Subject: Six-axis robot arm for machine-tending cells

Hello,

We build cells that load heavy castings into machine tools. We need a floor-mounted six-axis industrial robot arm with an automatic tool changer on its flange, about 1,500 a year.

It must handle 60 kg, counting changer, gripper and part. The load's centre lies 150 mm in front of the flange and 180 mm off its axis. Reach is 2,033 mm from the base's turning axis to the wrist centre. Another 30 kg of our equipment rides on the forearm. Machines stand all round the arm, so it has to cover a full turn with no dead sector. The three main axes need at least 90°/s and the wrist axes 220°/s. The wrist must bend at least 100° either way.

The flange is ISO 9409-1-100-6-M8. The tool needs 6 bar air, 24 V and a data bus, brought from the foot of the arm. Our floor plates have three hole groups, 120° apart on a 600 mm circle. Each has two M20 holes 96 mm apart and a 20 mm pin hole midway. The arm may weigh 750 kg at most, and our fitters move it by fork truck.

Supply is 400 V three-phase, 15 kW. The amplifiers stand in a separate cabinet, joined to the arm by one motor cable and one data cable. The halls reach 55 °C and coolant splashes about, so drives, wrist and electronics need IP64.

After a collision or a motor change, a fitter must be able to restore every axis to its zero on site, without teaching the cell again.

The arm should cost us no more than EUR 20,000 to build, without the cabinet. Processes and suppliers are your choice.

Regards,
Head of cell engineering

---

**What the load asks of the shoulder**

The worst case has shoulder, elbow, wrist and the load's centre in one level line. I estimate 65 kg for the link arm, 115 kg for the forearm with its motors and 35 kg for the wrist. The shoulder then holds 9.81 × (60 × 2.05 + 30 × 1.11 + 35 × 1.68 + 115 × 0.85 + 65 × 0.43) = 3.34 kN m. This number steers most of the layout.

**Decisions**

1. **Plain serial arm, no balancer.** The shoulder axis stands 350 mm out and 815 mm up. The link arm is 850 mm long, and the wrist lies 820 mm along the forearm, offset by 145 mm. Reach is 350 + 850 + √(820² + 145²) = 2,033 mm. A spring balancer would relieve A2, but it adds a moving assembly and cost. A cycloidal reducer rated at 3.4 kN m is to carry the load without one, by a narrow margin.

2. **Link arm on one side only.** A two-cheeked arm needs a second bearing and a wider column. Here the middle of the A2 reducer's bearings is 39 mm from the forearm's middle plane. Centred on that plane, forearm, wrist and loads tilt it by 9.81 × 240 × 0.039 = 92 N m. A payload that reaches out sideways from the wrist adds up to 9.81 × 60 × 0.367 = 216 N m.

3. **Iron below, aluminium above.** Base and column are ductile iron: aluminium would save mass that the 750 kg limit doesn't require, at a higher price. The link arm is cast A356 in T6. In iron with half the wall it would still weigh a third more, and A2 has hardly any torque to spare for that. With 14 mm walls, the drive's peak of 7.8 kN m bends its waist to about 20 MPa.

4. **Wrist motors behind the elbow.** The three weigh about 18 kg. At the wrist they would add 18 × 9.81 × (1.68 − 0.60) = 191 N m and take A2 to 3.53 kN m, above its rating. Three nested tubes, 42, 28 and 15 mm across, drive the wrist instead. The thinnest is 637 mm long and first whirls above 5,000 rpm; it runs at 3,000.

5. **Mitre gears and belts in the wrist.** The outer tube drives the A4 reducer. Two mitre pairs turn the inner drives across, and two belts in the fork's hollow arm carry them to the A5 axis. A third pair reaches A6. The teeth are straight and crowned, which suits ordinary milling; spiral teeth would run more quietly. Each pair is lapped and kept as a set.

6. **A stop that trails.** The dog under the column covers 16°, so even an infinitely thin fixed stop would leave only 344°. A slider that moves 27° either way lets A1 turn ±185°, with contact at ±187°. The cables follow in a rolling loop behind the drum. This leaves the A1 motor on the axis; cables through the centre would push it aside and add a gear stage.

7. **Buffers at shoulder and elbow.** They meet 2° beyond the software limits. At 210 mm radius A2 pushes with 7.8 / 0.21 = 37 kN. At twice that, I estimate 153 MPa at the rim of the link arm's hub, against a yield of 165 MPa.

8. **Tool supply outside the wrist.** The drive tubes fill its centre, so air and signals leave the forearm in a hose 2,305 mm long between clamps. It slides through a guide and keeps a reserve loop 470 mm across.

9. **Mechanical zeros.** Each axis has a capped cartridge with a sprung pin. A probe replaces the cap and pushes the pin into a notch on the next link. The A1 notch stands on a dowelled bracket that passes the connector box's roof in a soft rubber edge, so a knocked box doesn't shift the zero.

**Axis by axis**

All motors run at 3,000 rpm. Their torques below are at stall, before losses.

- A1, 140 to 1: stretched out, with load and motor rotor, I estimate 930 kg m². It reaches 128°/s in 930 × 2.23 / 2,700 = 0.77 s at the drive's rated 2,700 N m.
- A2, 175 to 1: needs 3.34 of 3.4 kN m; the motor gives 3,340 / 175 = 19 of its 24 N m. Its brake holds 32 N m.
- A3, 140 to 1: loads and wrist need 9.81 × (60 × 1.20 + 35 × 0.83 + 30 × 0.26) = 1.07 of 1.57 kN m. The motor gives 7.6 of 16 N m.
- A4 and A5, 69 and 73 to 1: the load needs 9.81 × 60 × 0.367 = 216 of 260 N m, and the hand's own weight adds about 10; the motors give up to 3.3 of 4.5 N m.
- A6, 56 to 1: needs 9.81 × 60 × 0.18 = 106 of 140 N m; the motor gives 1.9 of 4.5 N m.

The reducers' own bearings carry the main joints.

**Making 1,500 a year**

- Base, column, link arm, forearm, A4 housing, wrist body and swivel housing: sand castings, then machined. All but the A4 housing, a plain ring, have cored hollows. Welded boxes cost too much labour at this volume, and dies for cored castings of this size cost too much tooling. Walls need draft, and heavy bosses need cores, risers or chills. The swivel's neck would have square edges beside its flat and at its top, which can cut a fitter's hands, so both are bevelled by 0.5 mm or more.
- Drum, skirt, connector box, hood and hose bracket: laser-cut sheet, bent or rolled. Flat plates, lids and shims: laser-cut. Drum and skirt are S355, so they spring open round the finished cables.
- Belt cover, data box, trailing stop and gauge bracket: milled.
- Tool flange, shafts, cartridges and round cover: turned. Mitre gears: turned, milled, case-hardened and lapped; the A5 pinion, stem pinion and sleeve gears are also ground on their bearing seats.
- Gaskets: cut on a steel-rule die.
- Bought: motors with brakes and resolvers, reducers, belts, pulleys, bearings, seals, buffers, conduit fittings, tool changer and valves.

**Cables**

One harness of six motor and six resolver cables, with the tool's air and signal lines, climbs from the base into the column, where those of A1 and A2 branch off. The rest runs through the link arm to the forearm. The wrist has no wiring. A board in a sealed box at the foot reads the resolvers, so one data cable is enough.

**Assembly and service**

1. Fit the A1 reducer, trailing stop and gauge bracket to the base.
2. Lower the column and tighten its twelve M16 through the motor's seat.
3. Bolt on the link arm with both its reducers, then the forearm. Each large motor goes in once the screws behind it are tight.
4. Build and shim the wrist on a bench, tension its A5 belt through two ports, and bolt it on.
5. Push the tubes in from behind; fit belts and wrist motors.
6. Lay the harness, close boxes, drum and skirt, add the tool, fill with oil and zero the axes.

Drum and skirt come off with the column in place, so the cable loop can be renewed.

**Check against the brief**

- Payload 60 kg plus 30 kg on the forearm: to be tested. A2 has 2% left, on estimated masses, so the parts must be weighed and its sum repeated; above 3.4 kN m it needs a larger reducer.
- Reach 2,033 mm: met.
- Full turn: met, 370°.
- Speeds: to be tested under full load. The gearing gives enough; the slowest are A2 at 102°/s and A5 at 245°/s. But lifting the stretched arm at that speed takes 3,340 × 1.78 = 5.9 kW, and the A2 motor gives 4.5 kW continuously, so it must overload briefly.
- Wrist bend: met by the bare arm, ±119°; to be tested at 100° with the supplied tool. With it, the controller bars poses near the ends where its bracket would hit the wrist. It also holds the sum of A4 and A6 within one turn, for the hose.
- Flange: met, six M8 on a 100 mm circle. Floor pattern: met, three pairs of 22 mm holes 96 mm apart on a 600 mm circle, each with a 20 mm pin hole midway.
- Tool supply: missed at the gripper. Air, 24 V and bus reach the valve terminal beside the changer, but no hose runs on to the changer's air module and no bus line to its signal module. Both must be added.
- Mass: to be weighed. I estimate 675 kg with the tool, but without the fork pockets and the thicker hub called for below.
- Fork truck: missed as delivered. It needs two bolt-on pockets, which aren't included; each side has four M16 threads for them. A pair must come with every arm, at extra cost; their strength, the arm's balance on the forks and the forks' way past the shoulder's cable loop have to be worked out, and the mass limit leaves 750 − 675 = 75 kg for them.
- 400 V: met. 15 kW: to be tested. The motors add up to 15.9 kW, so the controller must limit simultaneous full power.
- One motor and one data cable: met; 30 motor and brake cores share a socket of 33 contacts, and the data socket has four.
- IP64 and 55 °C: to be tested, above all at the data box's lid, which has screws only in its corners. The hollows of base, column and link arm aren't sealed; they hold jacketed cable and drain. Servomotors are usually rated at 40 °C, so their torque at 55 °C has to be worked out, first for A2.
- Zeroing on site: provided on all six axes; its accuracy and the arm's repeatability are to be tested. The probe isn't in the model yet and must be specified.
- EUR 20,000: not costed; quotes for castings and bought parts must come first. Iron castings, no balancer, straight gears and only three motor types serve it.

Other weak spots: the buffers must be renewed after a full-speed run-on, and the A2 stop lug has little margin. The link arm's hub must be thicker behind that lug, by an amount to be worked out for a full-speed run-on with full load, and then tested; so near the axis, the added weight costs A2 little torque. The forearm's rear rim and the mouth of its motor recess keep square edges. These can cut a fitter's hands and must be chamfered like the castings' other edges; how the chamfers end at the belt housing, which both edges meet, has to be worked out.

The model below doesn't have these three changes, the fork pockets, the gripper's lines or the zeroing probe yet, and can't be released without them.

design.py (build123d, millimetres) builds the pieces and their assembly, and ends with product, the parts list, where each made piece names the folder of its shop programs. Its other words: bodies: what moves as one, the first standing still; joins: how the copies of a body hold; joints: a tree, each at 0 in the pose drawn; stops: copies that meet at the end of a range; couples: gears, screws, belts and cables; followers: pushed along until they touch; cables: drawn only; order: each copy with the way it comes from, and how far; show: about six seconds of the product at work; stands: false if it is held, hung or bolted down; mounted: what a wall, door or bench holds; pushed: stays until it is moved on; yearly: how many are made in a year; spec: the ratings, loads, sizes and flows of such a product; drives: what moves each axis; tools: tool points with their payload; harnesses: wires and cables with their ends, holds and runs, cut to length; tolerances: datums, sizes and fits that matter, by piece. Part 1 of 6:

FILE: design.py
"""Six-axis industrial robot arm for 60 kg, reach 2033 mm, with a tool changer on its flange."""
import functools
import math
from bisect import bisect
from collections import namedtuple
from itertools import accumulate

from build123d import *


X, Y, Z = Vector(1, 0, 0), Vector(0, 1, 0), Vector(0, 0, 1)
CUT = Mode.SUBTRACT


def at(x, y, z, out, across=None):
    """A work plane through a point; its normal is out."""
    return Plane((x, y, z), x_dir=across or (Y if abs(out.X) > 0.9 else X), z_dir=out)


def polar(radius, angle):
    return radius * math.cos(math.radians(angle)), radius * math.sin(math.radians(angle))


def ring(circle, count, first=0):
    return [polar(circle / 2, first + k * 360 / count) for k in range(count)]


def hexagon(across):
    return ring(across / math.cos(math.pi / 6), 6)


def grid(us, vs):
    return [(u, v) for u in us for v in vs]


def both(size):
    return -size, size


def oblong(u0, u1, v0, v1, radius=0):
    return [(u0, v0, radius), (u1, v0, radius), (u1, v1, radius), (u0, v1, radius)]


def pin_slot(radius, d):
    """A slot along the radius, so that a dowel only clocks what a pilot centres"""
    half = (d + SPIGOT_PLAY) / 2
    return oblong(radius - half - 1, radius + half + 1, -half, half, half)


def swung(plane, x=0, y=0, z=0):
    """The plane turned about the piece's own axes."""
    return Plane(Rot(x, y, z) * plane.location)


# Holes go into a face against its normal. tap: depth of thread; sink: (diameter, depth) of a counterbore, depth 0 for a countersink
Holes = namedtuple("Holes", "face spots d depth tap sink ream pitch", defaults=(0, None, False, None))
# A machined seat: a faced circle, clear for some height above it, and bores (diameter, depth) one inside the other; sealed: which of them an O-ring is pushed into
Seat = namedtuple("Seat", "face faced clear bores sealed", defaults=((), None))
CENTRE = [(0, 0)]
PITCH = {3: 0.5, 4: 0.7, 5: 0.8, 6: 1, 8: 1.25, 10: 1.5, 12: 1.75, 16: 2}
TAP_DRILL = {3: 2.5, 4: 3.3, 5: 4.2, 6: 5, 8: 6.8, 10: 8.5, 12: 10.2, 16: 14}
LEAD_IN = 0.5  # chamfer of bores and spigots
EDGE_BREAK, SHEET_BREAK = 0.5, 0.2  # on the edges of castings and of large sheets that a hand meets
SEAL_LEAD, SEAL_ANGLE = 2, 20  # the cone that leads an O-ring into its bore
SEAL_FLARE = 2 * SEAL_LEAD * math.tan(math.radians(SEAL_ANGLE))
SPIGOT_PLAY = 0.04  # comes off each spigot
TIGHT = 0.01  # interference of a pressed bearing ring, as k5 or M5 give it
HUB_PLAY = 0.03  # keyed hubs slide over bearing seats, F7
# Flat snap rings without lugs, series SW on shafts and SB in bores
SnapRing = namedtuple("SnapRing", "seat root section thickness")
SNAP_RINGS = {"Shaft circlip": SnapRing(25, 24.2, 1.75, 1.2), "Tube circlip": SnapRing(40, 39, 2.3, 1.5), "Bore circlip": SnapRing(37, 38, 2.3, 1.5),
              "Bulkhead circlip": SnapRing(52, 53.5, 2.3, 1.5), "Swivel circlip": SnapRing(65, 66.5, 2.3, 1.5)}
OIL_PLUGS = {10: (1, 8, 5), 22: (1.5, 10, 10)}  # DIN 906: pitch, length, key


def ring_groove(name, z):
    """Seat, root and the two flanks of the groove for a snap ring that begins at z."""
    r = SNAP_RINGS[name]
    return r.seat, r.root, z, z + r.thickness + 0.1


def oil_port(face, depth, d=10):
    pitch, length, _ = OIL_PLUGS[d]
    return Holes(face, CENTRE, d, depth, length + 2 * pitch, pitch=pitch)


# ---------------------------------------------------------------- axes
SHOULDER_OUT, SHOULDER_UP = 350, 815
LINK_LENGTH = 850
ELBOW_OFFSET, FOREARM_LENGTH = 145, 820
HAND_LENGTH = 170
POSE = {"A1": 70, "A2": -134, "A3": 157, "A4": 90, "A5": -90, "A6": -65}
TRAVEL = {"A1": (-185, 185), "A2": (-135, 35), "A3": (-120, 158), "A4": (-350, 350), "A5": (-119, 119), "A6": (-350, 350)}
RATIO = {"A1": 140, "A2": 175, "A3": 140, "A4": 69, "A5": 73, "A6": 56}
OVERRUN = 2  # degrees from the software limits of A2 and A3 to their buffers

# ---------------------------------------------------------------- motors and main reducers
Motor = namedtuple("Motor", "square length spigot circle screw flange shaft shaft_length key rotor plug plug_way sockets")
LARGE_MOTOR = Motor(190, 250, 180, 215, 12, 14, 32, 58, 10, 104, 23, X, ((-20, -160), (10, -225)))
ELBOW_MOTOR = Motor(190, 200, 180, 215, 12, 14, 32, 58, 10, 104, 23, -X, ((10, -115), (35, -175)))
WRIST_MOTOR = Motor(110, 155, 95, 115, 8, 10, 19, 40, 6, 58, 17, Z, ((-16, -135), (16, -135)))
PLUG = {23: (27, 66), 17: (21, 52)}  # M23 and M17 round plugs: diameter, length
ELBOW_MOTOR_TURN = 143
# The cycloidal units are drawn without their discs and oil plugs, those of the wrist without their main bearings
# Their sizes, from the carrier's face
Reducer = namedtuple("Reducer", "carrier case flange circle screws seat length")
LARGE_REDUCER = Reducer(245, 284, 325, 304, 16, 90, 122)
ELBOW_REDUCER = Reducer(204, 240, 280, 260, 12, 75, 102)
CASE_FLANGE = 26
MOTOR_GAP, CARRIER_FLOOR, CARRIER_RECESS = 84, 28, 8
CARRIER_SPOTS = ring(150, 12, 15)
INPUT_D, SEAL_D, SEAL_WIDTH = 45, 65, 8
CLAMP_RING = (112, 178, 8)  # spreads the A3 carrier screws over the aluminium
A1_CARRIER = at(0, 0, 496, -Z, -Y)  # in the column
A2_CARRIER = at(-SHOULDER_OUT, -26, SHOULDER_UP, Y)  # in the column
A3_CARRIER = swung(at(0, 39, 0, Y), y=ELBOW_MOTOR_TURN)  # in the forearm


def back(plane, distance=0):
    """The plane that lies a distance behind this one and looks the other way."""
    return Plane(plane.origin - plane.z_dir * distance, x_dir=plane.x_dir, z_dir=-plane.z_dir)


def motor_spots(motor):
    return ring(motor.circle, 4, 45)


def motor_seat(carrier, faced=252):
    floor = MOTOR_GAP - CARRIER_FLOOR
    return Seat(back(carrier, MOTOR_GAP), faced, 4, [(LARGE_MOTOR.spigot, floor), (SEAL_D, floor + SEAL_WIDTH)])


def carrier_seat(carrier, reducer):
    return Seat(carrier.offset(CARRIER_RECESS), 0, 0, [(reducer.carrier, CARRIER_RECESS), (56, CARRIER_RECESS + CARRIER_FLOOR - SEAL_WIDTH)])


def case_seat(face, reducer, faced):
    return Seat(face, faced, 4, [(reducer.case, reducer.length - reducer.seat + 3)], sealed=0)


def case_holes(face, reducer):
    return Holes(face, ring(reducer.circle, reducer.screws, 180 / reducer.screws), 12, 33, 27)


# ---------------------------------------------------------------- cable holders, buffers, gauges
CONDUIT_D, LOOP_CONDUIT_D, ARM_CONDUIT_D = 42, 40, 37
GLAND_SPOTS, GLAND_FLANGE, GLAND_HEIGHT = grid(both(35), [0]), 8, 28
CLAMP_SPOTS, CLAMP_HEIGHT = grid(both(27), [0]), 52
LOOP_RADIUS, LOOP_ANGLE, HANGER_ANGLE, RISER_ANGLE = 220, 40, -17, -55  # the harness behind the drum
BUFFER_D, BUFFER_HEIGHT, STOP_RADIUS = 45, 35, 210
WRIST_BUFFER = (20, 25, 6)  # diameter, height, stud
# Each axis is zeroed at A1 0, A2 -90, A3 90, A4 0, A5 0, A6 0: the probe is screwed on in place of the cap, and pushes the sprung pin into a notch on the next link.
GAUGE_THREAD, GAUGE_PITCH, GAUGE_STUD, GAUGE_SOCKET = 12, 1, 12, 18
GAUGE_REACH, LONG_GAUGE_REACH, GAUGE_LIFT, GAUGE_PIN_D = 28, 72, 4, 4  # from the cartridge's seat to the notch; the tip rests above it
GAUGE_PLATE, GAUGE_PLATE_SPOT = 6, [(22, 0)]
NOTCH_PIN_D, NOTCH_PIN_LENGTH, VEE_DEPTH = 10, 8, 1


def gauge_holes(face, plate=0):
    """The cartridge's thread and the reamed guide of its pin; plate: what lies under the cartridge."""
    seat = face.offset(-plate)
    return {"gauge": Holes(seat, CENTRE, GAUGE_THREAD, GAUGE_SOCKET - plate, GAUGE_STUD + 2 - plate, pitch=GAUGE_PITCH),
            "guide": Holes(face.offset(-GAUGE_SOCKET), CENTRE, GAUGE_PIN_D, GAUGE_REACH - GAUGE_SOCKET - 1, ream=True),
            **({"gauge plate": Holes(seat, GAUGE_PLATE_SPOT, 5, 15, 12)} if plate else {})}


def notch_hole(notch, proud=0):
    return Holes(notch.offset(-proud), CENTRE, NOTCH_PIN_D, NOTCH_PIN_LENGTH - proud, ream=True)


# ---------------------------------------------------------------- base
FOOT_LOBE, FOOT_FLANK, FOOT_LOBE_ANGLE, FOOT_HEIGHT = 326, 282, 16, 40
LOBES = (60, 180, 300)
ANCHOR_RADIUS, ANCHOR_SEAT = 296, 25
ANCHOR_POCKET = oblong(270, 350, -74, 74, 16)
BOX_EAR, BOX_EAR_LENGTH, BOX_EAR_WIDTH, BOX_FEET = at(268, 0, FOOT_HEIGHT, Z), 48, 350, 161
BOX_SEATS = [oblong(*both(BOX_EAR_LENGTH / 2 + 5), v - 18, v + 18, 10) for v in both(BOX_FEET)]
# The zero notch of A1 stands on a console of the pedestal, under the way of the cable's hanger; the connector box only lies round it
CONSOLE, CONSOLE_LENGTH, CONSOLE_WIDTH, CONSOLE_TIP, CONSOLE_ROOT = at(291, 0, 282, Z), 64, 30, 22, 70
CONSOLE_SPOTS, CONSOLE_PINS = grid(both(9), [0]), grid(both(23), [0])
DECK_HEIGHT = 60
PEDESTAL_TOP = A1_CARRIER.origin.Z - LARGE_REDUCER.seat
DRUM_D, DRUM_TOP, SKIRT_D, SKIRT_BOTTOM, SKIRT_TOP, DRUM_SHEET = 520, 400, 530, 330, 484, 2
DRUM_HOLE, DRUM_SCREW_HEIGHT, SKIRT_SCREW_HEIGHT, SKIRT_SCREWS = 7, 51, 430, (-8, 82, 172, 262)
# Both shells are open at the back and spring onto milled seats: half the gap, x of the flanges' ends, their heights
Opening = namedtuple("Opening", "half reach z0 z1")
DRUM_SEAT, SKIRT_SEAT = (d - 2 * DRUM_SHEET - 0.4 for d in (DRUM_D, SKIRT_D))
DRUM_SEAT_END, DRUM_SEAT_WIDTH = 32, 18  # degrees from the back
SKIRT_OPENING = Opening(0.1, 288, SKIRT_BOTTOM, 410)
SKIRT_EARS = Holes(at(279, -SKIRT_OPENING.half - DRUM_SHEET, 0, -Y), grid([0], (348, 396)), DRUM_HOLE, 2 * (SKIRT_OPENING.half + DRUM_SHEET))
# The stop of A1: a dog under the column pushes a slider along a ledge, onto a polyurethane pad at either end
DOG_RADIUS, DOG_BOTTOM, SLIDER_WIDTH, SLIDER_HEIGHT = 186, 460, 34, 71
DOG_ANGLE, SLIDER_ANGLE, SLIDER_TRAVEL, PAD_ANGLE, LEDGE_ANGLE = 8, 12, 27, 10.5, 74  # degrees to either side
ABUTMENT_ANGLE = SLIDER_ANGLE + SLIDER_TRAVEL + 2 * PAD_ANGLE
TONGUE_RADIUS, TONGUE_WIDTH, TONGUE_DEPTH = 180, 14, 22
HORN_WIDTH, GUIDE_RADIUS, GUIDE_WIDTH, GUIDE_SHEET = 24, 199, 12, 3  # the guide lies over the slider, beside its horn
LEDGE_WIDTH, LEDGE_RISE, LEDGE_DEPTH = 42, 8, 40
PAD_WIDTH, PAD_HEIGHT, ABUTMENT_WIDTH, ABUTMENT_LENGTH = 32, 38, 36, 42
BASE_TOP = at(0, 0, PEDESTAL_TOP, Z)
STOP_TOP = at(-DOG_RADIUS, 0, PEDESTAL_TOP + LEDGE_RISE, Z)
ABUTMENTS = [swung(at(*STOP_TOP.origin, Y * -side, X * side), z=-side * ABUTMENT_ANGLE) for side in both(1)]  # the faces that bear the pads
GUIDE_SEAT = STOP_TOP.offset(PAD_HEIGHT)
GUIDE_SPOTS = [(DOG_RADIUS - u, v) for u, v in (polar(GUIDE_RADIUS, a) for a in both(ABUTMENT_ANGLE + 8))]
BASE_CLAMP = swung(at(LOOP_RADIUS - 4, 0, DECK_HEIGHT + 4, Z), z=LOOP_ANGLE)
BASE_EARTH = at(246, 120, FOOT_HEIGHT, Z)
BASE_SEAT = case_seat(BASE_TOP, LARGE_REDUCER, 331)._replace(clear=LEDGE_RISE + 4)
BASE_HOLES = {
    "reducer": case_holes(BASE_TOP, LARGE_REDUCER),
    **{f"pad {k}": Holes(back(face, ABUTMENT_LENGTH), [(0, -PAD_HEIGHT / 2)], 9, ABUTMENT_LENGTH) for k, face in enumerate(ABUTMENTS)},
    "clamp": Holes(BASE_CLAMP, CLAMP_SPOTS, 6, 16, 12),
    "guide": Holes(GUIDE_SEAT, GUIDE_SPOTS, 5, 12, 10),
    "earth": Holes(BASE_EARTH, CENTRE, 6, 16, 12),
    "drain": Holes(Plane.XY.offset(DECK_HEIGHT), [polar(213, side * a) for side, a in grid(both(1), (30, 90, 130))], 7, 22),
    "box": Holes(BOX_EAR, grid(both(10), both(BOX_FEET)), 8, 21, 16),
    "console screws": Holes(back(CONSOLE, CONSOLE_TIP), CONSOLE_SPOTS, 9, CONSOLE_TIP), "console pins": Holes(CONSOLE, CONSOLE_PINS, 6, CONSOLE_TIP, ream=True),
    **{f"anchor {a}": Holes(swung(at(ANCHOR_RADIUS, 0, ANCHOR_SEAT, Z), z=a), grid([0], both(48)), 22, ANCHOR_SEAT, sink=(23, 0)) for a in LOBES},
    **{f"pin {a}": Holes(swung(at(ANCHOR_RADIUS + 4, 0, ANCHOR_SEAT, Z), z=a), CENTRE, 20, ANCHOR_SEAT, sink=(21, 0), ream=True) for a in LOBES},
    **{f"drum {a}": Holes(swung(at(DRUM_D / 2 - DRUM_SHEET, 0, DRUM_SCREW_HEIGHT, X), z=a), CENTRE, 6, 17, 13) for a in LOBES}}

# ---------------------------------------------------------------- connector boxes
BOX_BACK, BOX_WIDTH, BOX_TOP, BOX_SHEET, BOX_SIDE = 346, 300, 326, 3, 130
BOX_MIDDLE = (FOOT_HEIGHT + BOX_TOP) / 2
BOX_FACE = at(BOX_BACK, 0, BOX_MIDDLE, X)
BOX_ROOF, ROOF_GAP = Plane.XY.offset(BOX_TOP - BOX_SHEET), 3  # a rubber edge fills the gap round the gauge bracket
DRUM_OPENING = Opening(BOX_WIDTH / 2, 280, FOOT_HEIGHT + BOX_SHEET + 2, BOX_TOP)
DRUM_FLANGES = [Holes(at(246, side * (BOX_WIDTH / 2 + DRUM_SHEET), 0, Y * side, Z), [(90, 0), (298, 0), (298, 24 * side)], DRUM_HOLE, DRUM_SHEET) for side in both(1)]
BOX_WINDOW, PLATE_OUTLINE = oblong(-115, 115, -108, 108, 10), oblong(-136, 136, -129, 129, 8)
PLATE_SPOTS = [spot for spot in grid((-126, 0, 126), (-119, 0, 119)) if any(spot)]
SOCKET_SPOT, SOCKET_CUTOUT, SOCKET_SPOTS = (-45, -55), oblong(-56, 56, -19, 19, 2), grid(both(65), both(16))  # heavy-duty housing 24 B
SOCKET_GLAND = at(39, 0, -54, Vector(0.6, 0, -0.8), Y)  # the cables leave its sealed back shell here
EARTH_SPOT, HOSE_SPOT = (-90, 20), (70, 70)
DATA_BOX = at(336, -202, 242, -X, Z)
DATA_LENGTH, DATA_WIDTH, DATA_HEIGHT, DATA_WALL, DATA_FLOOR, LID_SHEET = 148, 104, 50, 6, 10, 3
GASKET_SHEET, GASKET_FITTED = 1.5, 1.2
DATA_POCKET = [(u * su, v * sv, 5.5) for su, sv in ((1, 1), (-1, 1), (-1, -1), (1, -1)) for u, v in [(70, 34), (58, 34), (58, 46)][::su * sv]]
ENTRY_HEIGHT, SIGNAL_CABLE_D = 19.3, 4.4
DATA_WINDOW = oblong(-52, 52, ENTRY_HEIGHT - 8, ENTRY_HEIGHT + 8, 6)
DATA_SIDE = at(0, DATA_WIDTH / 2, 0, Y, -X)
BOARD_LENGTH, BOARD_WIDTH, BOARD_THICKNESS, BOARD_SHIFT, STANDOFF = 112, 58, 1.6, 12, 6
BOARD_SPOTS, BOARD_HOLE = grid(both(51), (-24, 12)), 3.2
RESOLVER_SOCKETS = [16 * (k - 2.5) for k in range(6)]
DATA_NETS, PROBE_NETS = ("+24V", "RS485_A", "GND", "RS485_B"), ("PROBE_A", "PROBE_B", "GND")


def resolver_nets(axis):
    return *(f"{pair}{axis}_{pole}" for pair in ("EXC", "SIN", "COS") for pole in "PN"), f"TEMP{axis}", "GND", "SCREEN"


DATA_SOCKET, PROBE_SOCKET = (-28, -32), (28, -32)
DATA_HOLES = {
    "lid": Holes(Plane.XY.offset(DATA_HEIGHT), grid(both(66), both(44)), 4, 14, 11),
    "board": Holes(at(0, BOARD_SHIFT, DATA_FLOOR, Z), BOARD_SPOTS, 3, 8, 6),
    "sockets": Holes(Plane.XY.offset(DATA_FLOOR), [DATA_SOCKET, PROBE_SOCKET], 16, DATA_FLOOR, DATA_FLOOR, pitch=1.5),
    "side": Holes(DATA_SIDE, grid(both(64), (10, 28)), 5, 14, 11)}

# ---------------------------------------------------------------- rotating column
PLATE_UNDERSIDE, COLUMN_WALL, COLUMN_FAR = 488, 13, 60
RIM_BOTTOM, RIM_BAND = 415, 30  # the skirt's seat
COLUMN_PLATE = [(0, PLATE_UNDERSIDE), (507, PLATE_UNDERSIDE), (509, RIM_BOTTOM), (SKIRT_SEAT + 6, RIM_BOTTOM), (SKIRT_SEAT + 6, RIM_BOTTOM + RIM_BAND - 3), (SKIRT_SEAT - 4, RIM_BOTTOM + RIM_BAND + 2),
                (SKIRT_SEAT - 4, 485), (616, 488, 2), (616, 497, 3), (470, 510), (0, 516)]
# Side outlines from the middle plane to the side face: share of the way, shoulder radius, x of the rear end, x of the front foot
COLUMN_SECTIONS = [(0, 178, 200, -205), (0.35, 177, 198, -197), (0.7, 174, 192, -165), (1, 169, 172, -95)]
COLUMN_SIDE, COLUMN_LEAN, COLUMN_SPLAY, COLUMN_EDGE = -186, 0.18, 0.02, 16
COVE_CORNERS = [(194, 54, 4), (-272, 54, 4), (-105, -45, 175), (-158, -198, 42), (146, -216, 30), (108, -120, 89)]  # the blend from the column into its plate
COVE_FLARE, COVE_D = ((496, 22), (510, 7), (524, 0)), 604
RECESS_D, WELL_HALF, WELL_REAR = 288, 142, 150
# What the core leaves round the A2 seats, from the carrier's face. The wall of the motor's recess is fed through a web that is thicker than itself
SHOULDER_HUB = [(0, -200), (330, -200), (330, -56, 16), (246, -56, 5), (246, -8, 5), (380, -8), (380, 100), (0, 100)]
MOTOR_WELL, WELL_FLOOR = oblong(-WELL_HALF, WELL_REAR, -WELL_HALF, 150, 45), 576
MOTOR_FACING = oblong(-96, 96, -96, 96, 23)
CABLE_HOLE, CABLE_HOLE_D = (-112, 670), 48
COLUMN_GROMMET = at(CABLE_HOLE[0], -212, CABLE_HOLE[1], -Y)
# The robot is lifted in its transport pose by two fork pockets, one screwed to either side; the far side's pads stand on posts
FORK_PADS, FORK_PAD_FACE = (-52, 72), 256
FORK_POST, FORK_POST_WIDTH = [(100, 500), (240, 500), (240, 670), (215, 670), (150, 574, 30), (100, 574)], 24
HOOD_FACE = at(204, -115, 580, X)
HOOD_WIDTH, HOOD_HEIGHT, HOOD_DEPTH, HOOD_EAR, HOOD_SHEET = 120, 90, 86, 22, 2
HOOD_SPOTS = grid(both(73), both(28))
A2_LUG_ANGLE = 12  # half the link arm's stop lug
STOP_LUG_LENGTH, STOP_LUG_WIDTH, STOP_LUG_HEIGHT, STOP_LUG_DRAFT, BUFFER_RISE = 46, 50, 54, 2, 30
A2_STOPS = [Plane(Pos(-SHOULDER_OUT, 0, SHOULDER_UP) * swung(at(-STOP_RADIUS, COLUMN_FAR + 3, -way * BUFFER_HEIGHT, Y, Z * way), y=-limit - way * (OVERRUN + A2_LUG_ANGLE)).location)
            for limit, way in zip(TRAVEL["A2"], (-1, 1))]
HUB_ROOM = [(0, 0), (344, 0), (346, 4), (0, 4)]  # the lugs' cast roots stand back from the link arm's hub
A2_BUFFERS = [Plane(face.location * Pos(0, 0, BUFFER_RISE) * Rot(0, 90 - STOP_LUG_DRAFT, 0)) for face in A2_STOPS]
RISER = swung(at(LOOP_RADIUS + 9, 0, PLATE_UNDERSIDE, -Z, Y), z=RISER_ANGLE)
HANGER = swung(at(LOOP_RADIUS + CLAMP_HEIGHT / 2, 0, PLATE_UNDERSIDE, -Z, -X), z=HANGER_ANGLE)
HANGER_DROP, HANGER_WIDTH, HANGER_FOOT, HANGER_SHEET = 158, 44, 38, 6
HANGER_SPOTS = grid([26], both(10))
COLUMN_GLAND = at(-255, COLUMN_FAR + 3, 590, Y, Vector(1, 0, -0.6))
COLUMN_EARTH = at(118, -108, WELL_FLOOR + 4, Z)
A1_GAUGE, A2_GAUGE, GAUGE_LUG_HEIGHT = at(330, 0, 512, Z), at(-SHOULDER_OUT, 84, 617, -Z), 24
A1_NOTCH, POST_LENGTH, GUSSET_WIDTH, GUSSET_FOOT = A1_GAUGE.offset(-GAUGE_REACH), 70, 24, 60  # on the base
GUSSET_TOP = CONSOLE.to_local_coords(A1_NOTCH.offset(-POST_LENGTH).origin)
# From the middle of its foot; over the box's roof it steps back from the skirt's seam
GUSSET = [(-GUSSET_FOOT / 2, 0), (GUSSET_FOOT / 2, 0), (GUSSET_FOOT / 2, BOX_TOP + 8 - CONSOLE.origin.Z, 12), (GUSSET_TOP.X + 15, GUSSET_TOP.Z - 20, 4), (GUSSET_TOP.X + 15, GUSSET_TOP.Z),
          (2, GUSSET_TOP.Z), (2, BOX_TOP - CONSOLE.origin.Z, 10), (-GUSSET_FOOT / 2, BOX_TOP - CONSOLE.origin.Z)]
GAUGE_BRACKET_HOLES = {"post": Holes(at(*GUSSET_TOP, Z), CENTRE, GAUGE_THREAD, GAUGE_SOCKET, GAUGE_STUD + 2, pitch=GAUGE_PITCH),
                       "foot": Holes(back(Plane.XY), CONSOLE_SPOTS, 8, 21, 16), "pins": Holes(back(Plane.XY), CONSOLE_PINS, 6, 12, ream=True)}
A2_OIL_PORT = at(-SHOULDER_OUT, -49, SHOULDER_UP + 177.5, Vector(0, *polar(1, 95)))
HAND_HOLE = at(-345, -70, 575, Vector(-0.68, 0, -0.73), Y)
COLUMN_SEATS = {"A1 motor": motor_seat(A1_CARRIER, 0), "A1 carrier": carrier_seat(A1_CARRIER, LARGE_REDUCER),
                "A2 motor": motor_seat(A2_CARRIER), "A2 carrier": carrier_seat(A2_CARRIER, LARGE_REDUCER)}
COLUMN_HOLES = {
    **{f"{axis} motor": Holes(back(carrier, MOTOR_GAP), motor_spots(LARGE_MOTOR), 12, 30, 24) for axis, carrier in (("A1", A1_CARRIER), ("A2", A2_CARRIER))},
    **{f"{axis} carrier": Holes(carrier, CARRIER_SPOTS, 17.5, CARRIER_FLOOR) for axis, carrier in (("A1", A1_CARRIER), ("A2", A2_CARRIER))},
    **{f"skirt {a}": Holes(swung(at(SKIRT_D / 2 - DRUM_SHEET, 0, SKIRT_SCREW_HEIGHT, X), z=a), CENTRE, 6, 10, 10) for a in SKIRT_SCREWS},
    **{f"stop {k}": Holes(face, CENTRE, 10, 19, 15) for k, face in enumerate(A2_BUFFERS)},
    "oil": oil_port(A2_OIL_PORT, 18, 22), "oil way": Holes(A2_OIL_PORT.offset(-18), CENTRE, 12, 136),
    "rim": Holes(at(0, 0, PLATE_UNDERSIDE - 1, -Z), [polar(297, a) for a in (-141, 147, 107, 64)], 6.8, 18, sink=(8.5, 0)),
    **{f"fork pads {side}": Holes(at(0, side * FORK_PAD_FACE, 627, Y * side), grid(FORK_PADS, both(29)), 16, 29, 24, sink=(17, 0)) for side in both(1)},
    "hood": Holes(HOOD_FACE, HOOD_SPOTS, 6, 14, 11), "earth": Holes(COLUMN_EARTH, CENTRE, 6, 14, 11),
    "riser": Holes(RISER, GLAND_SPOTS, 6, 14, 10),
    "hanger": Holes(HANGER, HANGER_SPOTS, 6, 15, 12),
    "gland": Holes(COLUMN_GLAND, GLAND_SPOTS, 6, COLUMN_WALL + 3, COLUMN_WALL + 3),
    **{f"{name} {axis}": h for axis, face in (("A1", A1_GAUGE), ("A2", A2_GAUGE)) for name, h in gauge_holes(face).items()}}

# ---------------------------------------------------------------- link arm: x from A2, A3 at -850
LINK_ROWS = [(-985, 175, 272, -135, 135, 6, 0), (-840, 175, 275, -134, 134, 6, 0), (-720, 173, 280, -114, 112, 6, 0), (-600, 172, 285, -113, 108, 6, 0),
             (-260, 170, 296, -134, 128, 6, 0), (-10, 168, 302, -154, 154, 6, 0), (155, 168, 302, -155, 155, 6, 0)]
LINK_ENDS, LINK_WALL = dict(start=(135, "y"), end=(155, "y")), 14
LINK_A2 = at(0, A2_CARRIER.origin.Y + LARGE_REDUCER.seat, 0, -Y)
LINK_A3 = at(-LINK_LENGTH, A3_CARRIER.origin.Y + ELBOW_REDUCER.seat, 0, -Y)
LINK_GLANDS = [at(0, 305, 0, Y, Z), at(-LINK_LENGTH, 279, 0, Y, Z)]
LINK_EARTH, EARTH_OUTLET = at(-62, LINK_GLANDS[0].origin.Y, 0, Y), at(-50, 294, 62, Y)
A3_BLOCK = at(STOP_RADIUS - LINK_LENGTH, 168, 0, -Y)  # the root of the lug that carries both A3 buffers
BLOCK_LENGTH, BLOCK_WIDTH, BLOCK_HEIGHT = 70, 64, 50
A3_BUFFERS = [Plane(A3_BLOCK.location * at(0, side * BLOCK_WIDTH / 2, 27, Y * side).location) for side in both(1)]
# The lug that meets the A2 buffers is a cored box: it grows out of the hub, and flares into a wall that is thickened behind it.
# A buffer takes the drive's push and a run-on at set-up speed; a run-on at full speed crushes it, and it is then renewed.
A2_LUG_FLARE, A2_LUG_BACKING = ((70, 0), (122, 0), (146, 5), (161, 14), (180, 38)), oblong(-320, -110, -80, 80, 30)  # y, growth
A2_LUG_CORE, A2_LUG_CORE_TIP = oblong(-214, -170, -19, 19, 14), 96
RIB_FACE, A3_GAUGE_RADIUS, NOTCH_PROUD = 136, 215, 2
RIB_CORE, RIB_CORE_ANGLES = ((RIB_FACE + 19, 177), (225, 137)), (-81, -58, -35)  # the hub's core hollows the rib to an even wall: y, radius
A2_NOTCH = at(SHOULDER_UP - A2_GAUGE.origin.Z - GAUGE_REACH, A2_GAUGE.origin.Y, 0, X)
A3_NOTCH = at(A3_GAUGE_RADIUS - LINK_LENGTH, A3_BLOCK.origin.Y - BLOCK_HEIGHT - NOTCH_PROUD, 0, -Y)
LINK_SEATS = {"A2": case_seat(LINK_A2, LARGE_REDUCER, 344), "A3": case_seat(LINK_A3, ELBOW_REDUCER, 300)}
LINK_HOLES = {"A2": case_holes(LINK_A2, LARGE_REDUCER), "A3": case_holes(LINK_A3, ELBOW_REDUCER),
              **{f"buffer {k}": Holes(face, CENTRE, 10, 19, 15) for k, face in enumerate(A3_BUFFERS)},
              "earth": Holes(LINK_EARTH, CENTRE, 6, 14, 11), "outlet": Holes(EARTH_OUTLET.offset(10), CENTRE, 16, 20),
              "A2 notch": notch_hole(A2_NOTCH, NOTCH_PROUD), "A3 notch": notch_hole(A3_NOTCH, NOTCH_PROUD),
              "rib": Holes(at(0, RIB_FACE, 0, -Y), [polar(186, a) for a in (-78, -38)], 6.8, 12),
              **{f"gland {k}": Holes(face, GLAND_SPOTS, 6, 22, 22) for k, face in enumerate(LINK_GLANDS)}}

# ---------------------------------------------------------------- forearm: x from A3, the wrist toward -x
NOSE, NOSE_D, REAR, LOWER_REAR, FOREARM_WALL = -406, 196, 190, 166, 10
# x, top, bottom, motor side, link side, fullness (link side, motor side)
FOREARM_ROWS = [(-398, 239, 51, -94, 94, (2, 2)), (-365, 239, 46, -94, 94, (2, 2.7)), (-310, 238, 14, -91, 95, (2.3, 4)), (-250, 238, -36, -85, 97, (2.6, 5)),
                (-190, 237, -86, -79, 99, (2.8, 5.5)), (-120, 237, -132, -72, 100, (3, 5.5)), (-50, 237, -160, -66, 100, (3, 5.5)), (0, 237, -167, -64, 100, (3, 5.5)),
                (60, 236, -156, -63, 96, (3, 5.5)), (120, 232, -116, -62, 86, (3.4, 5.5)), (160, 227, -72, -62, 76, (4, 5.5)), (REAR, 223, -44, -62, 70, (4.5, 5.5))]
# The A4 and A5 motors slide on slots: in to take their belts, then out by a draw screw in a cast ear
BELT_CENTRES, BELT_TAKE_UP = 120, 2
TENSION_BORE = WRIST_MOTOR.spigot + 2 * BELT_TAKE_UP
EAR_GAP, EAR_THICKNESS, EAR_WIDTH = BELT_TAKE_UP + 1, 7, 22
BELT_BOX_SIDE = -176
BELT_BOX = [(-40, [(REAR, 72, 6), (REAR, 219, 6), (120, 228, 40), (-70, 200, 8), (80, 72, 20)]), (BELT_BOX_SIDE, [(REAR, 80, 6), (REAR, 208, 6), (160, 214, 30), (50, 186, 8), (105, 80, 20)])]
BELT_BOX_HOLLOW = [(-40, [(135, 86, 5), (135, 214, 5), (-45, 193, 5), (85, 84, 10)]), (-165, [(135, 91, 5), (135, 197, 5), (58, 179, 5), (110, 91, 10)])]
# What the core leaves round the A3 seats, from the carrier's face. The motor's flange is fed through the hub's wall
ELBOW_HUB = [(0, -220), (292, -220), (292, -72), (242, -72), (242, -50), (228, -44), (228, -8), (274, -4), (312, 22), (312, 90), (0, 90)]
LOAD_PADS, LOAD_PAD_TOP = (-218, 122), 246
FACET, FACET_FLANK = at(0, -66, 0, Vector(0.085, -1, 0), Vector(1, 0.085, 0)), 16  # the raised flat on the motor side
FACET_CORNERS = [(-120, 177, 10), (-362, 177, 10), (-360, 116, 12), (-345, 60, -36), (-195, 20, 40), (-95, -60, 20)]
FOREARM_CABLE_HOLE, FOREARM_CABLE_HOLE_D = (-261, 83), 58
FOREARM_GROMMET = at(FOREARM_CABLE_HOLE[0], -82, FOREARM_CABLE_HOLE[1], -Y)
FOREARM_GLAND = at(FOREARM_CABLE_HOLE[0], 102, FOREARM_CABLE_HOLE[1], Y, Z)
HOSE_PAD, HOSE_PAD_SPOTS = at(-348, 110, 136, Y), grid(both(20), both(16))
SUPPLY_OUTLET = at(FOREARM_CABLE_HOLE[0], 88, 155, Y)
# The forearm's hollow holds shafts and belts, so both its grommets close tightly round what passes them: diameter, plane across the line
CONDUIT_WAY, SUPPLY_WAYS = (ARM_CONDUIT_D, swung(Plane.XY, x=-11, y=30)), {"air": (6, at(0, -5, 0, Z)), "signals": (4.8, at(0, 5, 0, Z))}
FOREARM_EARTH = at(150, -105, 72, -Z)
CABLE_CLIP, CLIP_HEIGHT = at(-165, -87, 118, -Y, Vector(1, 0, 0.5)), 50
INSPECTION_CAP, INSPECTION_D = at(146, BELT_BOX_SIDE, 142, -Y), 40
A3_GAUGE = at(0, A3_NOTCH.origin.Y - GAUGE_REACH, -A3_GAUGE_RADIUS, -Y, -X)
A4_MOTOR, A5_MOTOR, A6_SPACER = at(LOWER_REAR, 0, ELBOW_OFFSET - BELT_CENTRES, X), at(REAR, -BELT_CENTRES, ELBOW_OFFSET, X), at(REAR, 0, ELBOW_OFFSET, X)
EARS = [at(*(face.offset(WRIST_MOTOR.flange / 2).origin + out * (WRIST_MOTOR.square / 2 + EAR_GAP + EAR_THICKNESS)), out) for face, out in ((A4_MOTOR, -Z), (A5_MOTOR, -Y))]
SPACER_LENGTH = 36
BULKHEAD = at(108, 0, ELBOW_OFFSET, X)
BULKHEAD_DEPTH, BULKHEAD_SHOULDER = 20, 12
NOSE_FACE, NOSE_SPIGOT, NOSE_SPOTS = at(NOSE, 0, ELBOW_OFFSET, -X), 150, ring(183, 16, 11.25)
FOREARM_SEATS = {"A3 motor": motor_seat(A3_CARRIER), "A3 carrier": carrier_seat(A3_CARRIER, ELBOW_REDUCER),
                 "nose": Seat(NOSE_FACE, 204, 4, [(NOSE_SPIGOT, 26)]),
                 **{name: Seat(face, 0, 0, [(d, 24)]) for name, face, d in (("A4 motor", A4_MOTOR, TENSION_BORE), ("A5 motor", A5_MOTOR, TENSION_BORE), ("A6 motor", A6_SPACER, WRIST_MOTOR.spigot))},
                 "bulkhead": Seat(BULKHEAD, 56, 4, [(52, BULKHEAD_SHOULDER), (48, BULKHEAD_DEPTH)])}
BULKHEAD_GROOVE = ring_groove("Bulkhead circlip", 7 - BULKHEAD_SHOULDER)
FOREARM_HOLES = {
    "A3 motor": Holes(back(A3_CARRIER, MOTOR_GAP), motor_spots(ELBOW_MOTOR), 12, 28, 24),
    "A3 carrier": Holes(A3_CARRIER, CARRIER_SPOTS, 17.5, CARRIER_FLOOR),
    "vents": Holes(BULKHEAD.offset(3), ring(70, 6, 30), 6, BULKHEAD_DEPTH + 3),
    "nose": Holes(NOSE_FACE, NOSE_SPOTS, 6, 18, 14),
    **{name: Holes(face, motor_spots(WRIST_MOTOR), 8, 20, 17) for name, face in (("A4 motor", A4_MOTOR), ("A5 motor", A5_MOTOR), ("A6 motor", A6_SPACER))},
    "load pads": Holes(at(0, 0, LOAD_PAD_TOP, Z), grid([x + u for x in LOAD_PADS for u in both(35)], both(36)), 8, 15, 11, sink=(9, 0)),
    "gland": Holes(FOREARM_GLAND, GLAND_SPOTS, 6, 13, 10),
    "hose bracket": Holes(HOSE_PAD, HOSE_PAD_SPOTS, 8, 23, 19),
    "outlet": Holes(SUPPLY_OUTLET.offset(10), CENTRE, 25, 20),
    "clip": Holes(CABLE_CLIP, CENTRE, 8, 13, 10), "earth": Holes(FOREARM_EARTH, CENTRE, 6, 14, 11),
    **{f"ear {k}": Holes(face, CENTRE, 5.5, EAR_THICKNESS + 1) for k, face in enumerate(EARS)},
    **gauge_holes(A3_GAUGE, GAUGE_PLATE)}

# ---------------------------------------------------------------- reserve of the tool's hose, in the forearm's frame
# The hose slides through a guide under the bracket's shelf, and makes one turn to its clamp on top. The wrist draws on this loop, which springs open again and takes the hose back.
RESERVE_RADIUS, RESERVE_HEADING = 235, 38
HOSE_SHEET, HOSE_BEND, HOSE_REST = 8, 12, 2 * RESERVE_RADIUS + 80  # the shelf runs out into a rest for the loop, with a hook at its end
HOSE_CLAMP = at(-430, 285, 92, Z, Vector(polar(1, RESERVE_HEADING - 90)))
HOSE_GUIDE = back(HOSE_CLAMP, HOSE_SHEET)
# The legs that are bent up from the shelf, at the pad and at the hook: where the bend begins, the way outward, width, height
HOSE_LEGS = [(Vector(HOSE_PAD.origin.X, HOSE_PAD.origin.Y + HOSE_SHEET + HOSE_BEND, HOSE_CLAMP.origin.Z), -Y, 64, 74), (HOSE_CLAMP.from_local_coords((-HOSE_REST, 0)), -HOSE_CLAMP.x_dir, 30, 60)]
HOSE_BRACKET_HOLES = {"pad": Holes(HOSE_PAD.offset(HOSE_SHEET), HOSE_PAD_SPOTS, 9, HOSE_SHEET), "clamp": Holes(HOSE_CLAMP, CLAMP_SPOTS, 6.6, HOSE_SHEET)}


def reserve_loop(share):
    """The hose's middle, from the guide (0) to the clamp (1); it climbs onto the rest in its first half."""
    u, v = polar(RESERVE_RADIUS, 360 * share)
    low = (1 + math.cos(math.pi * min(share / 0.45, 1))) / 2
    return HOSE_CLAMP.from_local_coords((u - RESERVE_RADIUS, v, CLAMP_HEIGHT / 2 - low * (CLAMP_HEIGHT + HOSE_SHEET)))


# ---------------------------------------------------------------- wrist: x from the wrist centre, the forearm toward +x
WRIST_NOSE = FOREARM_LENGTH + NOSE
A4_D, A4_HOUSING_LENGTH, A4_FLANGE, A4_SPIGOT = 172, 51, 18, 140
A4_SPOTS, A4_CARRIER_SPOTS = ring(157, 16, 11.25), ring(100, 12, 15)
WRIST_BACK, CROSS_AXIS, CROTCH = 307, 240, 145
A4_REDUCER_LENGTH = WRIST_NOSE - A4_HOUSING_LENGTH - WRIST_BACK
A4_CARRIER_LENGTH = 66
A4_GAUGE_ANGLE, A4_GAUGE_FLAT, NOTCH_RING = 157.5, 26, (70, 120, 10)  # the ring lies under the heads of the A4 carrier screws
A4_GAUGE = swung(at(NOTCH_RING[1] / 2 + GAUGE_REACH, 0, 34, X), z=A4_GAUGE_ANGLE)
A4_HOUSING = [(124, -8, 1), (NOSE_SPIGOT - SPIGOT_PLAY, -8, LEAD_IN), (NOSE_SPIGOT - SPIGOT_PLAY, 0), (NOSE_D, 0, 1), (NOSE_D, A4_FLANGE, 1), (A4_D, A4_FLANGE), (A4_D, A4_HOUSING_LENGTH, 1),
              (A4_SPIGOT + SEAL_FLARE, A4_HOUSING_LENGTH), (A4_SPIGOT, A4_HOUSING_LENGTH - SEAL_LEAD), (A4_SPIGOT, A4_HOUSING_LENGTH - 10.5), (124, A4_HOUSING_LENGTH - 10.5)]
A4_HOUSING_HOLES = {"flange": Holes(back(Plane.XY), NOSE_SPOTS, 6.6, A4_FLANGE), "reducer": Holes(Plane.XY.offset(A4_HOUSING_LENGTH), A4_SPOTS, 6, 19, 15),
                    **gauge_holes(A4_GAUGE, GAUGE_PLATE)}
WRIST_ROWS = [(-74, -104, -40, -74, 74, 7, 0), (10, -104, -40, -73, 73, 7, 0), (105, -102, 20, -66, 66, 6, 0), (150, -95, 62, -65, 65, 4.5, 0), (190, -85, 72, -68, 68, 3.4, 0),
              (260, -82, 74, -72, 72, 2.9, 0), (298, -73, 73, -73, 73, 2, 0)]
FORK_NEAR, FORK_FAR, FORK_RECESS = -78, 47, -95
CASE_FLOOR, CASE_RIM, CASE_INSIDE = 61, 100, 42  # the fork's hollow arm
COVER_HEIGHT = 17
COVER_SPOTS, COVER_PINS = [*grid((0, 80, 160, CROSS_AXIS), both(47.5)), (-50, 0), (CROSS_AXIS + 49, 0)], [(-38, -38), (CROSS_AXIS + 35, 35)]
ROUND_COVER, ROUND_COVER_D, ROUND_COVER_SPOTS = at(CROSS_AXIS, -84, 0, -Y), 86, ring(76, 3, 60)
COVER_FLAT, COVER_FLAT_FLANK = [(0, 0, 49), (-72, 36, 10), (-72, -36, 10)], ((0, 0), (9, 8), (38, 9))  # the raised flat round the cover; depth and growth of its flank
A5_OUTER_SPOTS = [polar(45, a + b) for a in (60, 180, 300) for b in (-25, 0, 25)]
A5_INNER_SPOTS = [polar(30, a + b) for a in (60, 180, 300) for b in both(15)]
CARTRIDGE_D, CARTRIDGE_SPOTS, PINION_CARTRIDGE_D, CARTRIDGE_FLANGE = 50, ring(63, 4, 45), 66, 76
ROLLER_D, ROLLER_HEIGHT, ECCENTRICITY = 30, 24, 3  # tension rollers on the backs of the wrist belts
ROLLER_SPOTS = dict(zip(("A6", "A5"), grid([CROSS_AXIS / 2 + u for u in both(15)], [24])))
ROLLER_PIVOTS = {axis: (u + ECCENTRICITY, v) for axis, (u, v) in ROLLER_SPOTS.items()}
ROLLER_ROOM = ROLLER_D + 2 * ECCENTRICITY + 4  # milled round each pivot, for the eccentric's whole throw
WRIST_PORTS = at(170, 0, 70, Z), at(230, 0, -74, -Z)  # oil filler
GEAR_CHAMBER, FILLER_WAY, DRY_HOLLOW = oblong(CROSS_AXIS - 42, WRIST_BACK - 30, -44, 44, 30), oblong(CROTCH + 13, 225, -42, -24, 8), oblong(CROTCH + 13, 188, -14, 38, 10)
V_RING_SEAT, V_RING_LAND = 124, 7  # for a V-ring V-120A, whose lip runs inside the A4 reducer's screws
A5_GAUGE_SPOT = (-37, 37)
A5_GAUGE = at(A5_GAUGE_SPOT[0], CASE_RIM + COVER_HEIGHT, -A5_GAUGE_SPOT[1], Y)
WRIST_SEATS = {"A4": Seat(at(WRIST_BACK, 0, 0, X), 142, 4, [(CARTRIDGE_FLANGE + 1, 5), (PINION_CARTRIDGE_D, 40)], sealed=1),
               "cover": Seat(ROUND_COVER, 96, 4, [(PINION_CARTRIDGE_D, 22)], sealed=0),
               "A5": Seat(at(0, FORK_RECESS, 0, -Y), 112, 12, [(20, FORK_NEAR - FORK_RECESS)]),
               **{f"cartridge {x}": Seat(at(x, CASE_FLOOR, 0, Y), 0, 0, [(CARTRIDGE_D, depth)], sealed=0) for x, depth in ((0, CASE_FLOOR - FORK_FAR), (CROSS_AXIS, 27))}}
WRIST_HOLES = {"A4": Holes(at(WRIST_BACK, 0, 0, X), A4_CARRIER_SPOTS, 8, 21, 17),
               "round cover": Holes(ROUND_COVER, ROUND_COVER_SPOTS, 4, 13, 10),
               "A5 outer": Holes(at(0, FORK_RECESS, 0, -Y), A5_OUTER_SPOTS, 9, FORK_NEAR - FORK_RECESS),
               "A5 inner": Holes(at(0, FORK_RECESS, 0, -Y), A5_INNER_SPOTS, 6.6, FORK_NEAR - FORK_RECESS),
               "cartridges": Holes(at(0, CASE_FLOOR, 0, Y), [(x + u, v) for x in (0, CROSS_AXIS) for u, v in CARTRIDGE_SPOTS], 5, 11, 8),
               "belt cover": Holes(at(0, CASE_RIM, 0, Y), COVER_SPOTS, 5, 15, 12),
               "pins": Holes(at(0, CASE_RIM, 0, Y), COVER_PINS, 4, 7, ream=True),
               "rollers": Holes(at(0, CASE_FLOOR, 0, Y), list(ROLLER_PIVOTS.values()), 5, 11, 8),
               "buffers": Holes(at(CROTCH, 0, 0, -X), grid([18], both(50)), 6, 18, 14),
               "gauge": Holes(A5_GAUGE.offset(-COVER_HEIGHT), CENTRE, 8, 14),
               "guide": Holes(A5_GAUGE.offset(-COVER_HEIGHT - 14), CENTRE, GAUGE_PIN_D, CASE_RIM - FORK_FAR - 14, ream=True),
               "witness": Holes(at(0, FORK_RECESS, 0, -Y), [(22, 0)], 4, 6),
               **{f"oil {k}": oil_port(face, 38) for k, face in enumerate(WRIST_PORTS)}}
SWIVEL_NEAR, SWIVEL_FAR, SWIVEL_TOP, SWIVEL_D, NECK_D = -58, 45, 118, 158, 152
A5_CASE, A6_CASE, A6_CARRIER, A6_CARRIER_FACE = 125, 110, 100, 138
A5_CASE_SPOTS, A6_CASE_SPOTS, FLANGE_SPOTS = ring(142, 16, 11.25), ring(138, 16, 11.25), ring(44, 8)
SWIVEL_PORTS = at(80, -8, 92, X), at(0, -74, 92, -Y)  # oil drain
SWIVEL_BEARING, SWIVEL_TIGHT = 29, 0.04  # its seat is P7, and stays tight to 80 degrees C
# C4 is 0.030 to 0.051 on the swivel's bearing, of which the cold seat takes 0.025; 0.023 to 0.041 on the gears', whose two pressed rings take 0.016.
# Those of the pinion's bearing take 0.018 of C5's 0.025 to 0.045
CLEARANCE_CLASS = {"Swivel bearing": ", clearance C4", "Gear bearing": ", clearance C4", "Pinion bearing": ", clearance C5"}
SWIVEL_GROOVE = ring_groove("Swivel circlip", SWIVEL_BEARING + 7 - SWIVEL_FAR)
A5_NOTCH = at(-A5_GAUGE_SPOT[1], SWIVEL_FAR, -A5_GAUGE_SPOT[0], Y, Vector(A5_GAUGE_SPOT[1], 0, A5_GAUGE_SPOT[0]))
A6_NOTCH = at(0, 73, -27, Y, Z)  # in the tool flange's rim
A6_GAUGE = at(0, A6_NOTCH.origin.Y + GAUGE_REACH, HAND_LENGTH + A6_NOTCH.origin.Z, Y)

SWIVEL_SEATS = {"A5": Seat(at(0, SWIVEL_NEAR, 0, -Y), 164, 20, [(A5_CASE, 34)], sealed=0), "bearing": Seat(at(0, SWIVEL_FAR, 0, Y), 146, 4, [(65 - SWIVEL_TIGHT, SWIVEL_FAR - SWIVEL_BEARING), (60, 21)]),
                "A6": Seat(at(0, 0, SWIVEL_TOP, Z), NECK_D + 2, 4, [(A6_CASE, 22)], sealed=0)}
SWIVEL_HOLES = {"A5": Holes(at(0, SWIVEL_NEAR, 0, -Y), A5_CASE_SPOTS, 6, 16, 12), "A6": Holes(at(0, 0, SWIVEL_TOP, Z), A6_CASE_SPOTS, 6, 15, 12),
                **{f"oil {k}": oil_port(face, 48) for k, face in enumerate(SWIVEL_PORTS)}, "notch": notch_hole(A5_NOTCH), **gauge_holes(A6_GAUGE)}
# Tool flange to ISO 9409-1-100-6-M8; z from its face
FLANGE_DEPTH = HAND_LENGTH - A6_CARRIER_FACE
ISO_SPOTS, ISO_PIN, ISO_BORE, ISO_RIM = ring(100, 6, 30), [(50, 0)], 63, 125
CARRIER_PIN = [(-38, 0)]  # pressed into the flange on the bench; it clocks the flange in a slot of the A6 reducer's carrier
CARRIER_SLOT, CARRIER_SLOT_DEPTH, TOOL_SLOT = pin_slot(CARRIER_PIN[0][0], 6), 9, pin_slot(ISO_PIN[0][0], 8)
TOOL_FLANGE = [(20, -FLANGE_DEPTH), (A6_CARRIER, -FLANGE_DEPTH), (A6_CARRIER, -35, LEAD_IN), (146, -35, 1), (146, -19, 2), (134, -19), (134, -9, 1), (ISO_RIM, -9), (ISO_RIM, 0, 1),
               (ISO_BORE, 0, LEAD_IN), (ISO_BORE, -16), (20, -16)]
TOOL_FLANGE_HOLES = {"tool": Holes(Plane.XY, ISO_SPOTS, 8, 20, 16), "pin": Holes(Plane.XY, ISO_PIN, 8, 10, ream=True), "carrier": Holes(Plane.XY.offset(-16), FLANGE_SPOTS, 9, 16),
                     "carrier pin": Holes(back(Plane.XY, FLANGE_DEPTH), CARRIER_PIN, 6, 8, ream=True), "notch": notch_hole(A6_NOTCH)}

# ---------------------------------------------------------------- wrist drive
BEARING = {"6801": (12, 21, 5), "6803": (17, 26, 5), "6805": (25, 37, 7), "6901": (12, 24, 6), "61808": (40, 52, 7), "61810": (50, 65, 7)}
# The mitre gears run in synthetic gear oil ISO VG 150: 0.45 l in the wrist body's 0.57, and 0.38 l in the swivel housing's 0.62.
# So each pair dips 8 or more, whichever way the wrist points, and the air that is left rises by 0.3 bar when warm. The reducers come filled and sealed
SLEEVE_TRACK, SLEEVE_SEAL_D, TRACK_LEAD = 30, 40, 2.5  # the sleeve gear enters its seal against the lip, over a cone to DIN 3760
SEALS = {"Shaft seal": (INPUT_D, SEAL_D, SEAL_WIDTH), "Sleeve seal": (SLEEVE_TRACK, SLEEVE_SEAL_D, 6), "Cross shaft seal": (15, 21, 4), "Pinion seal": (25, 37, 7), "Stem seal": (12, 19, 5), "Swivel seal": (50, 65, 7)}
MITRE_MODULE, SMALL_MITRE, LARGE_MITRE, MITRE_FACE, MITRE_BACKLASH = 2.5, 16, 24, 8, 0.2
ADDENDUM, DEDENDUM, FLANK_DEPTH = 0.85, 1.2, 0.8  # in modules
# The teeth are straight and crowned, where a gear generator would cut them spiral
# After hardening each pair is lapped together, superfinished, and stays a marked set; lapping's stock isn't drawn
MITRE_CROWN = 0.02  # by this each flank falls away toward toe and heel
Spline = namedtuple("Spline", "module teeth bore relief nose")  # relief: diameter of the hob's run-out; nose: the chamfer that leads it into its socket
A5_SPLINE, A6_SPLINE, SPLINE_LENGTH, HOB_RUN_OUT, SPLINE_PLAY = Spline(1, 20, 18, 17.4, 3), Spline(0.7, 15, 9, 8.5, 2), 16, 10, 0.04
KEY_WIDTH, KEY_LENGTH, KEY_DEPTH = 4, 12, 2.5  # DIN 6885 A; one size, as the tubes' walls take no deeper seat
HUB_KEYWAY = {4: 1.8, 6: 2.8, 10: 3.3}  # DIN 6885, by the key's width
BELT_PITCH, PULLEY_TEETH = 5, 40
PULLEY_R = BELT_PITCH * PULLEY_TEETH / (2 * math.pi)
SLEEVE_BEARING, PINION_BEARING, BEARING_SPAN = 36, 40, 19  # from the gears' apex
A6_PINION_BEARING, A6_PINION_END, STEM_BEARING, STEM_END, A5_PINION_END = 26, 38, 80, 144, 126
A5_PINION_SHOULDER = A5_PINION_END - SPLINE_LENGTH - HOB_RUN_OUT
PINION_SEAL, SLEEVE_END = 76, 86  # the seals' backs
WHEEL_SHIM, END_SHIM = (12, 18, 0.5), (17, 24, 0.2)  # DIN 988; chosen to set the A5 mesh and the cross shafts' end float
# Each of the four A6 gears is set to its mounting distance by a shim, chosen from 0.2 to 0.8 in steps of 0.1; this holds the backlash within 0.05
MESH_SHIM = 0.5
STEM_SHIM, PINION_SHIM, CARTRIDGE_SHIM = (17, 20, MESH_SHIM), (12, 18, MESH_SHIM), (CARTRIDGE_D + 2, CARTRIDGE_FLANGE, MESH_SHIM)
STEM_SHOULDER, A6_PINION_BACK, SLEEVE_SHOULDER = A6_PINION_BEARING - MESH_SHIM, A6_PINION_END - MESH_SHIM, CASE_FLOOR - SLEEVE_BEARING + MESH_SHIM
A6_BELT_PLANE, A5_BELT_PLANE, MOTOR_BELT_PLANE = 76, 96, 44
SHAFT_SHOULDERS, SHAFT_BEARINGS, SEAL_TRACK = (-26.5, 87), (-46, 106), 78
CROSS_JOURNAL = 12 + TIGHT
CROSS_SHAFT = [(0, -52), (CROSS_JOURNAL, -52, LEAD_IN), (CROSS_JOURNAL, SHAFT_SHOULDERS[0]), (16, SHAFT_SHOULDERS[0]), (16, SEAL_TRACK), (15, SEAL_TRACK), (15, SHAFT_SHOULDERS[1], LEAD_IN),
               (CROSS_JOURNAL, SHAFT_SHOULDERS[1]), (CROSS_JOURNAL, 112, LEAD_IN), (0, 112)]
CROSS_SHAFT_KEYS = (-35, A5_BELT_PLANE)
# The three nested shafts; z is the forearm's x
APEX = CROSS_AXIS - FOREARM_LENGTH
END_FLOAT = 1  # at the tubes' front shoulders
A4_TUBE_FRONT, A4_TUBE_SHOULDER, A4_TUBE_BEARING, A4_PULLEY_END = -480, -449, BULKHEAD.origin.X - BULKHEAD_SHOULDER, 131
A4_TUBE = [(32, A4_TUBE_FRONT), (39.98, A4_TUBE_FRONT, 2), (39.98, A4_TUBE_SHOULDER), (42, A4_TUBE_SHOULDER), (42, A4_TUBE_BEARING), (40 + TIGHT, A4_TUBE_BEARING), (40 + TIGHT, 135.5, LEAD_IN), (32, 135.5)]
A4_TUBE_KEYS = (-465, LOWER_REAR - MOTOR_BELT_PLANE - 3)
A5_TUBE_FRONT, A5_PULLEY_SEAT, A5_TUBE_BEARING = APEX + A5_PINION_SHOULDER + END_FLOAT, 137, 162
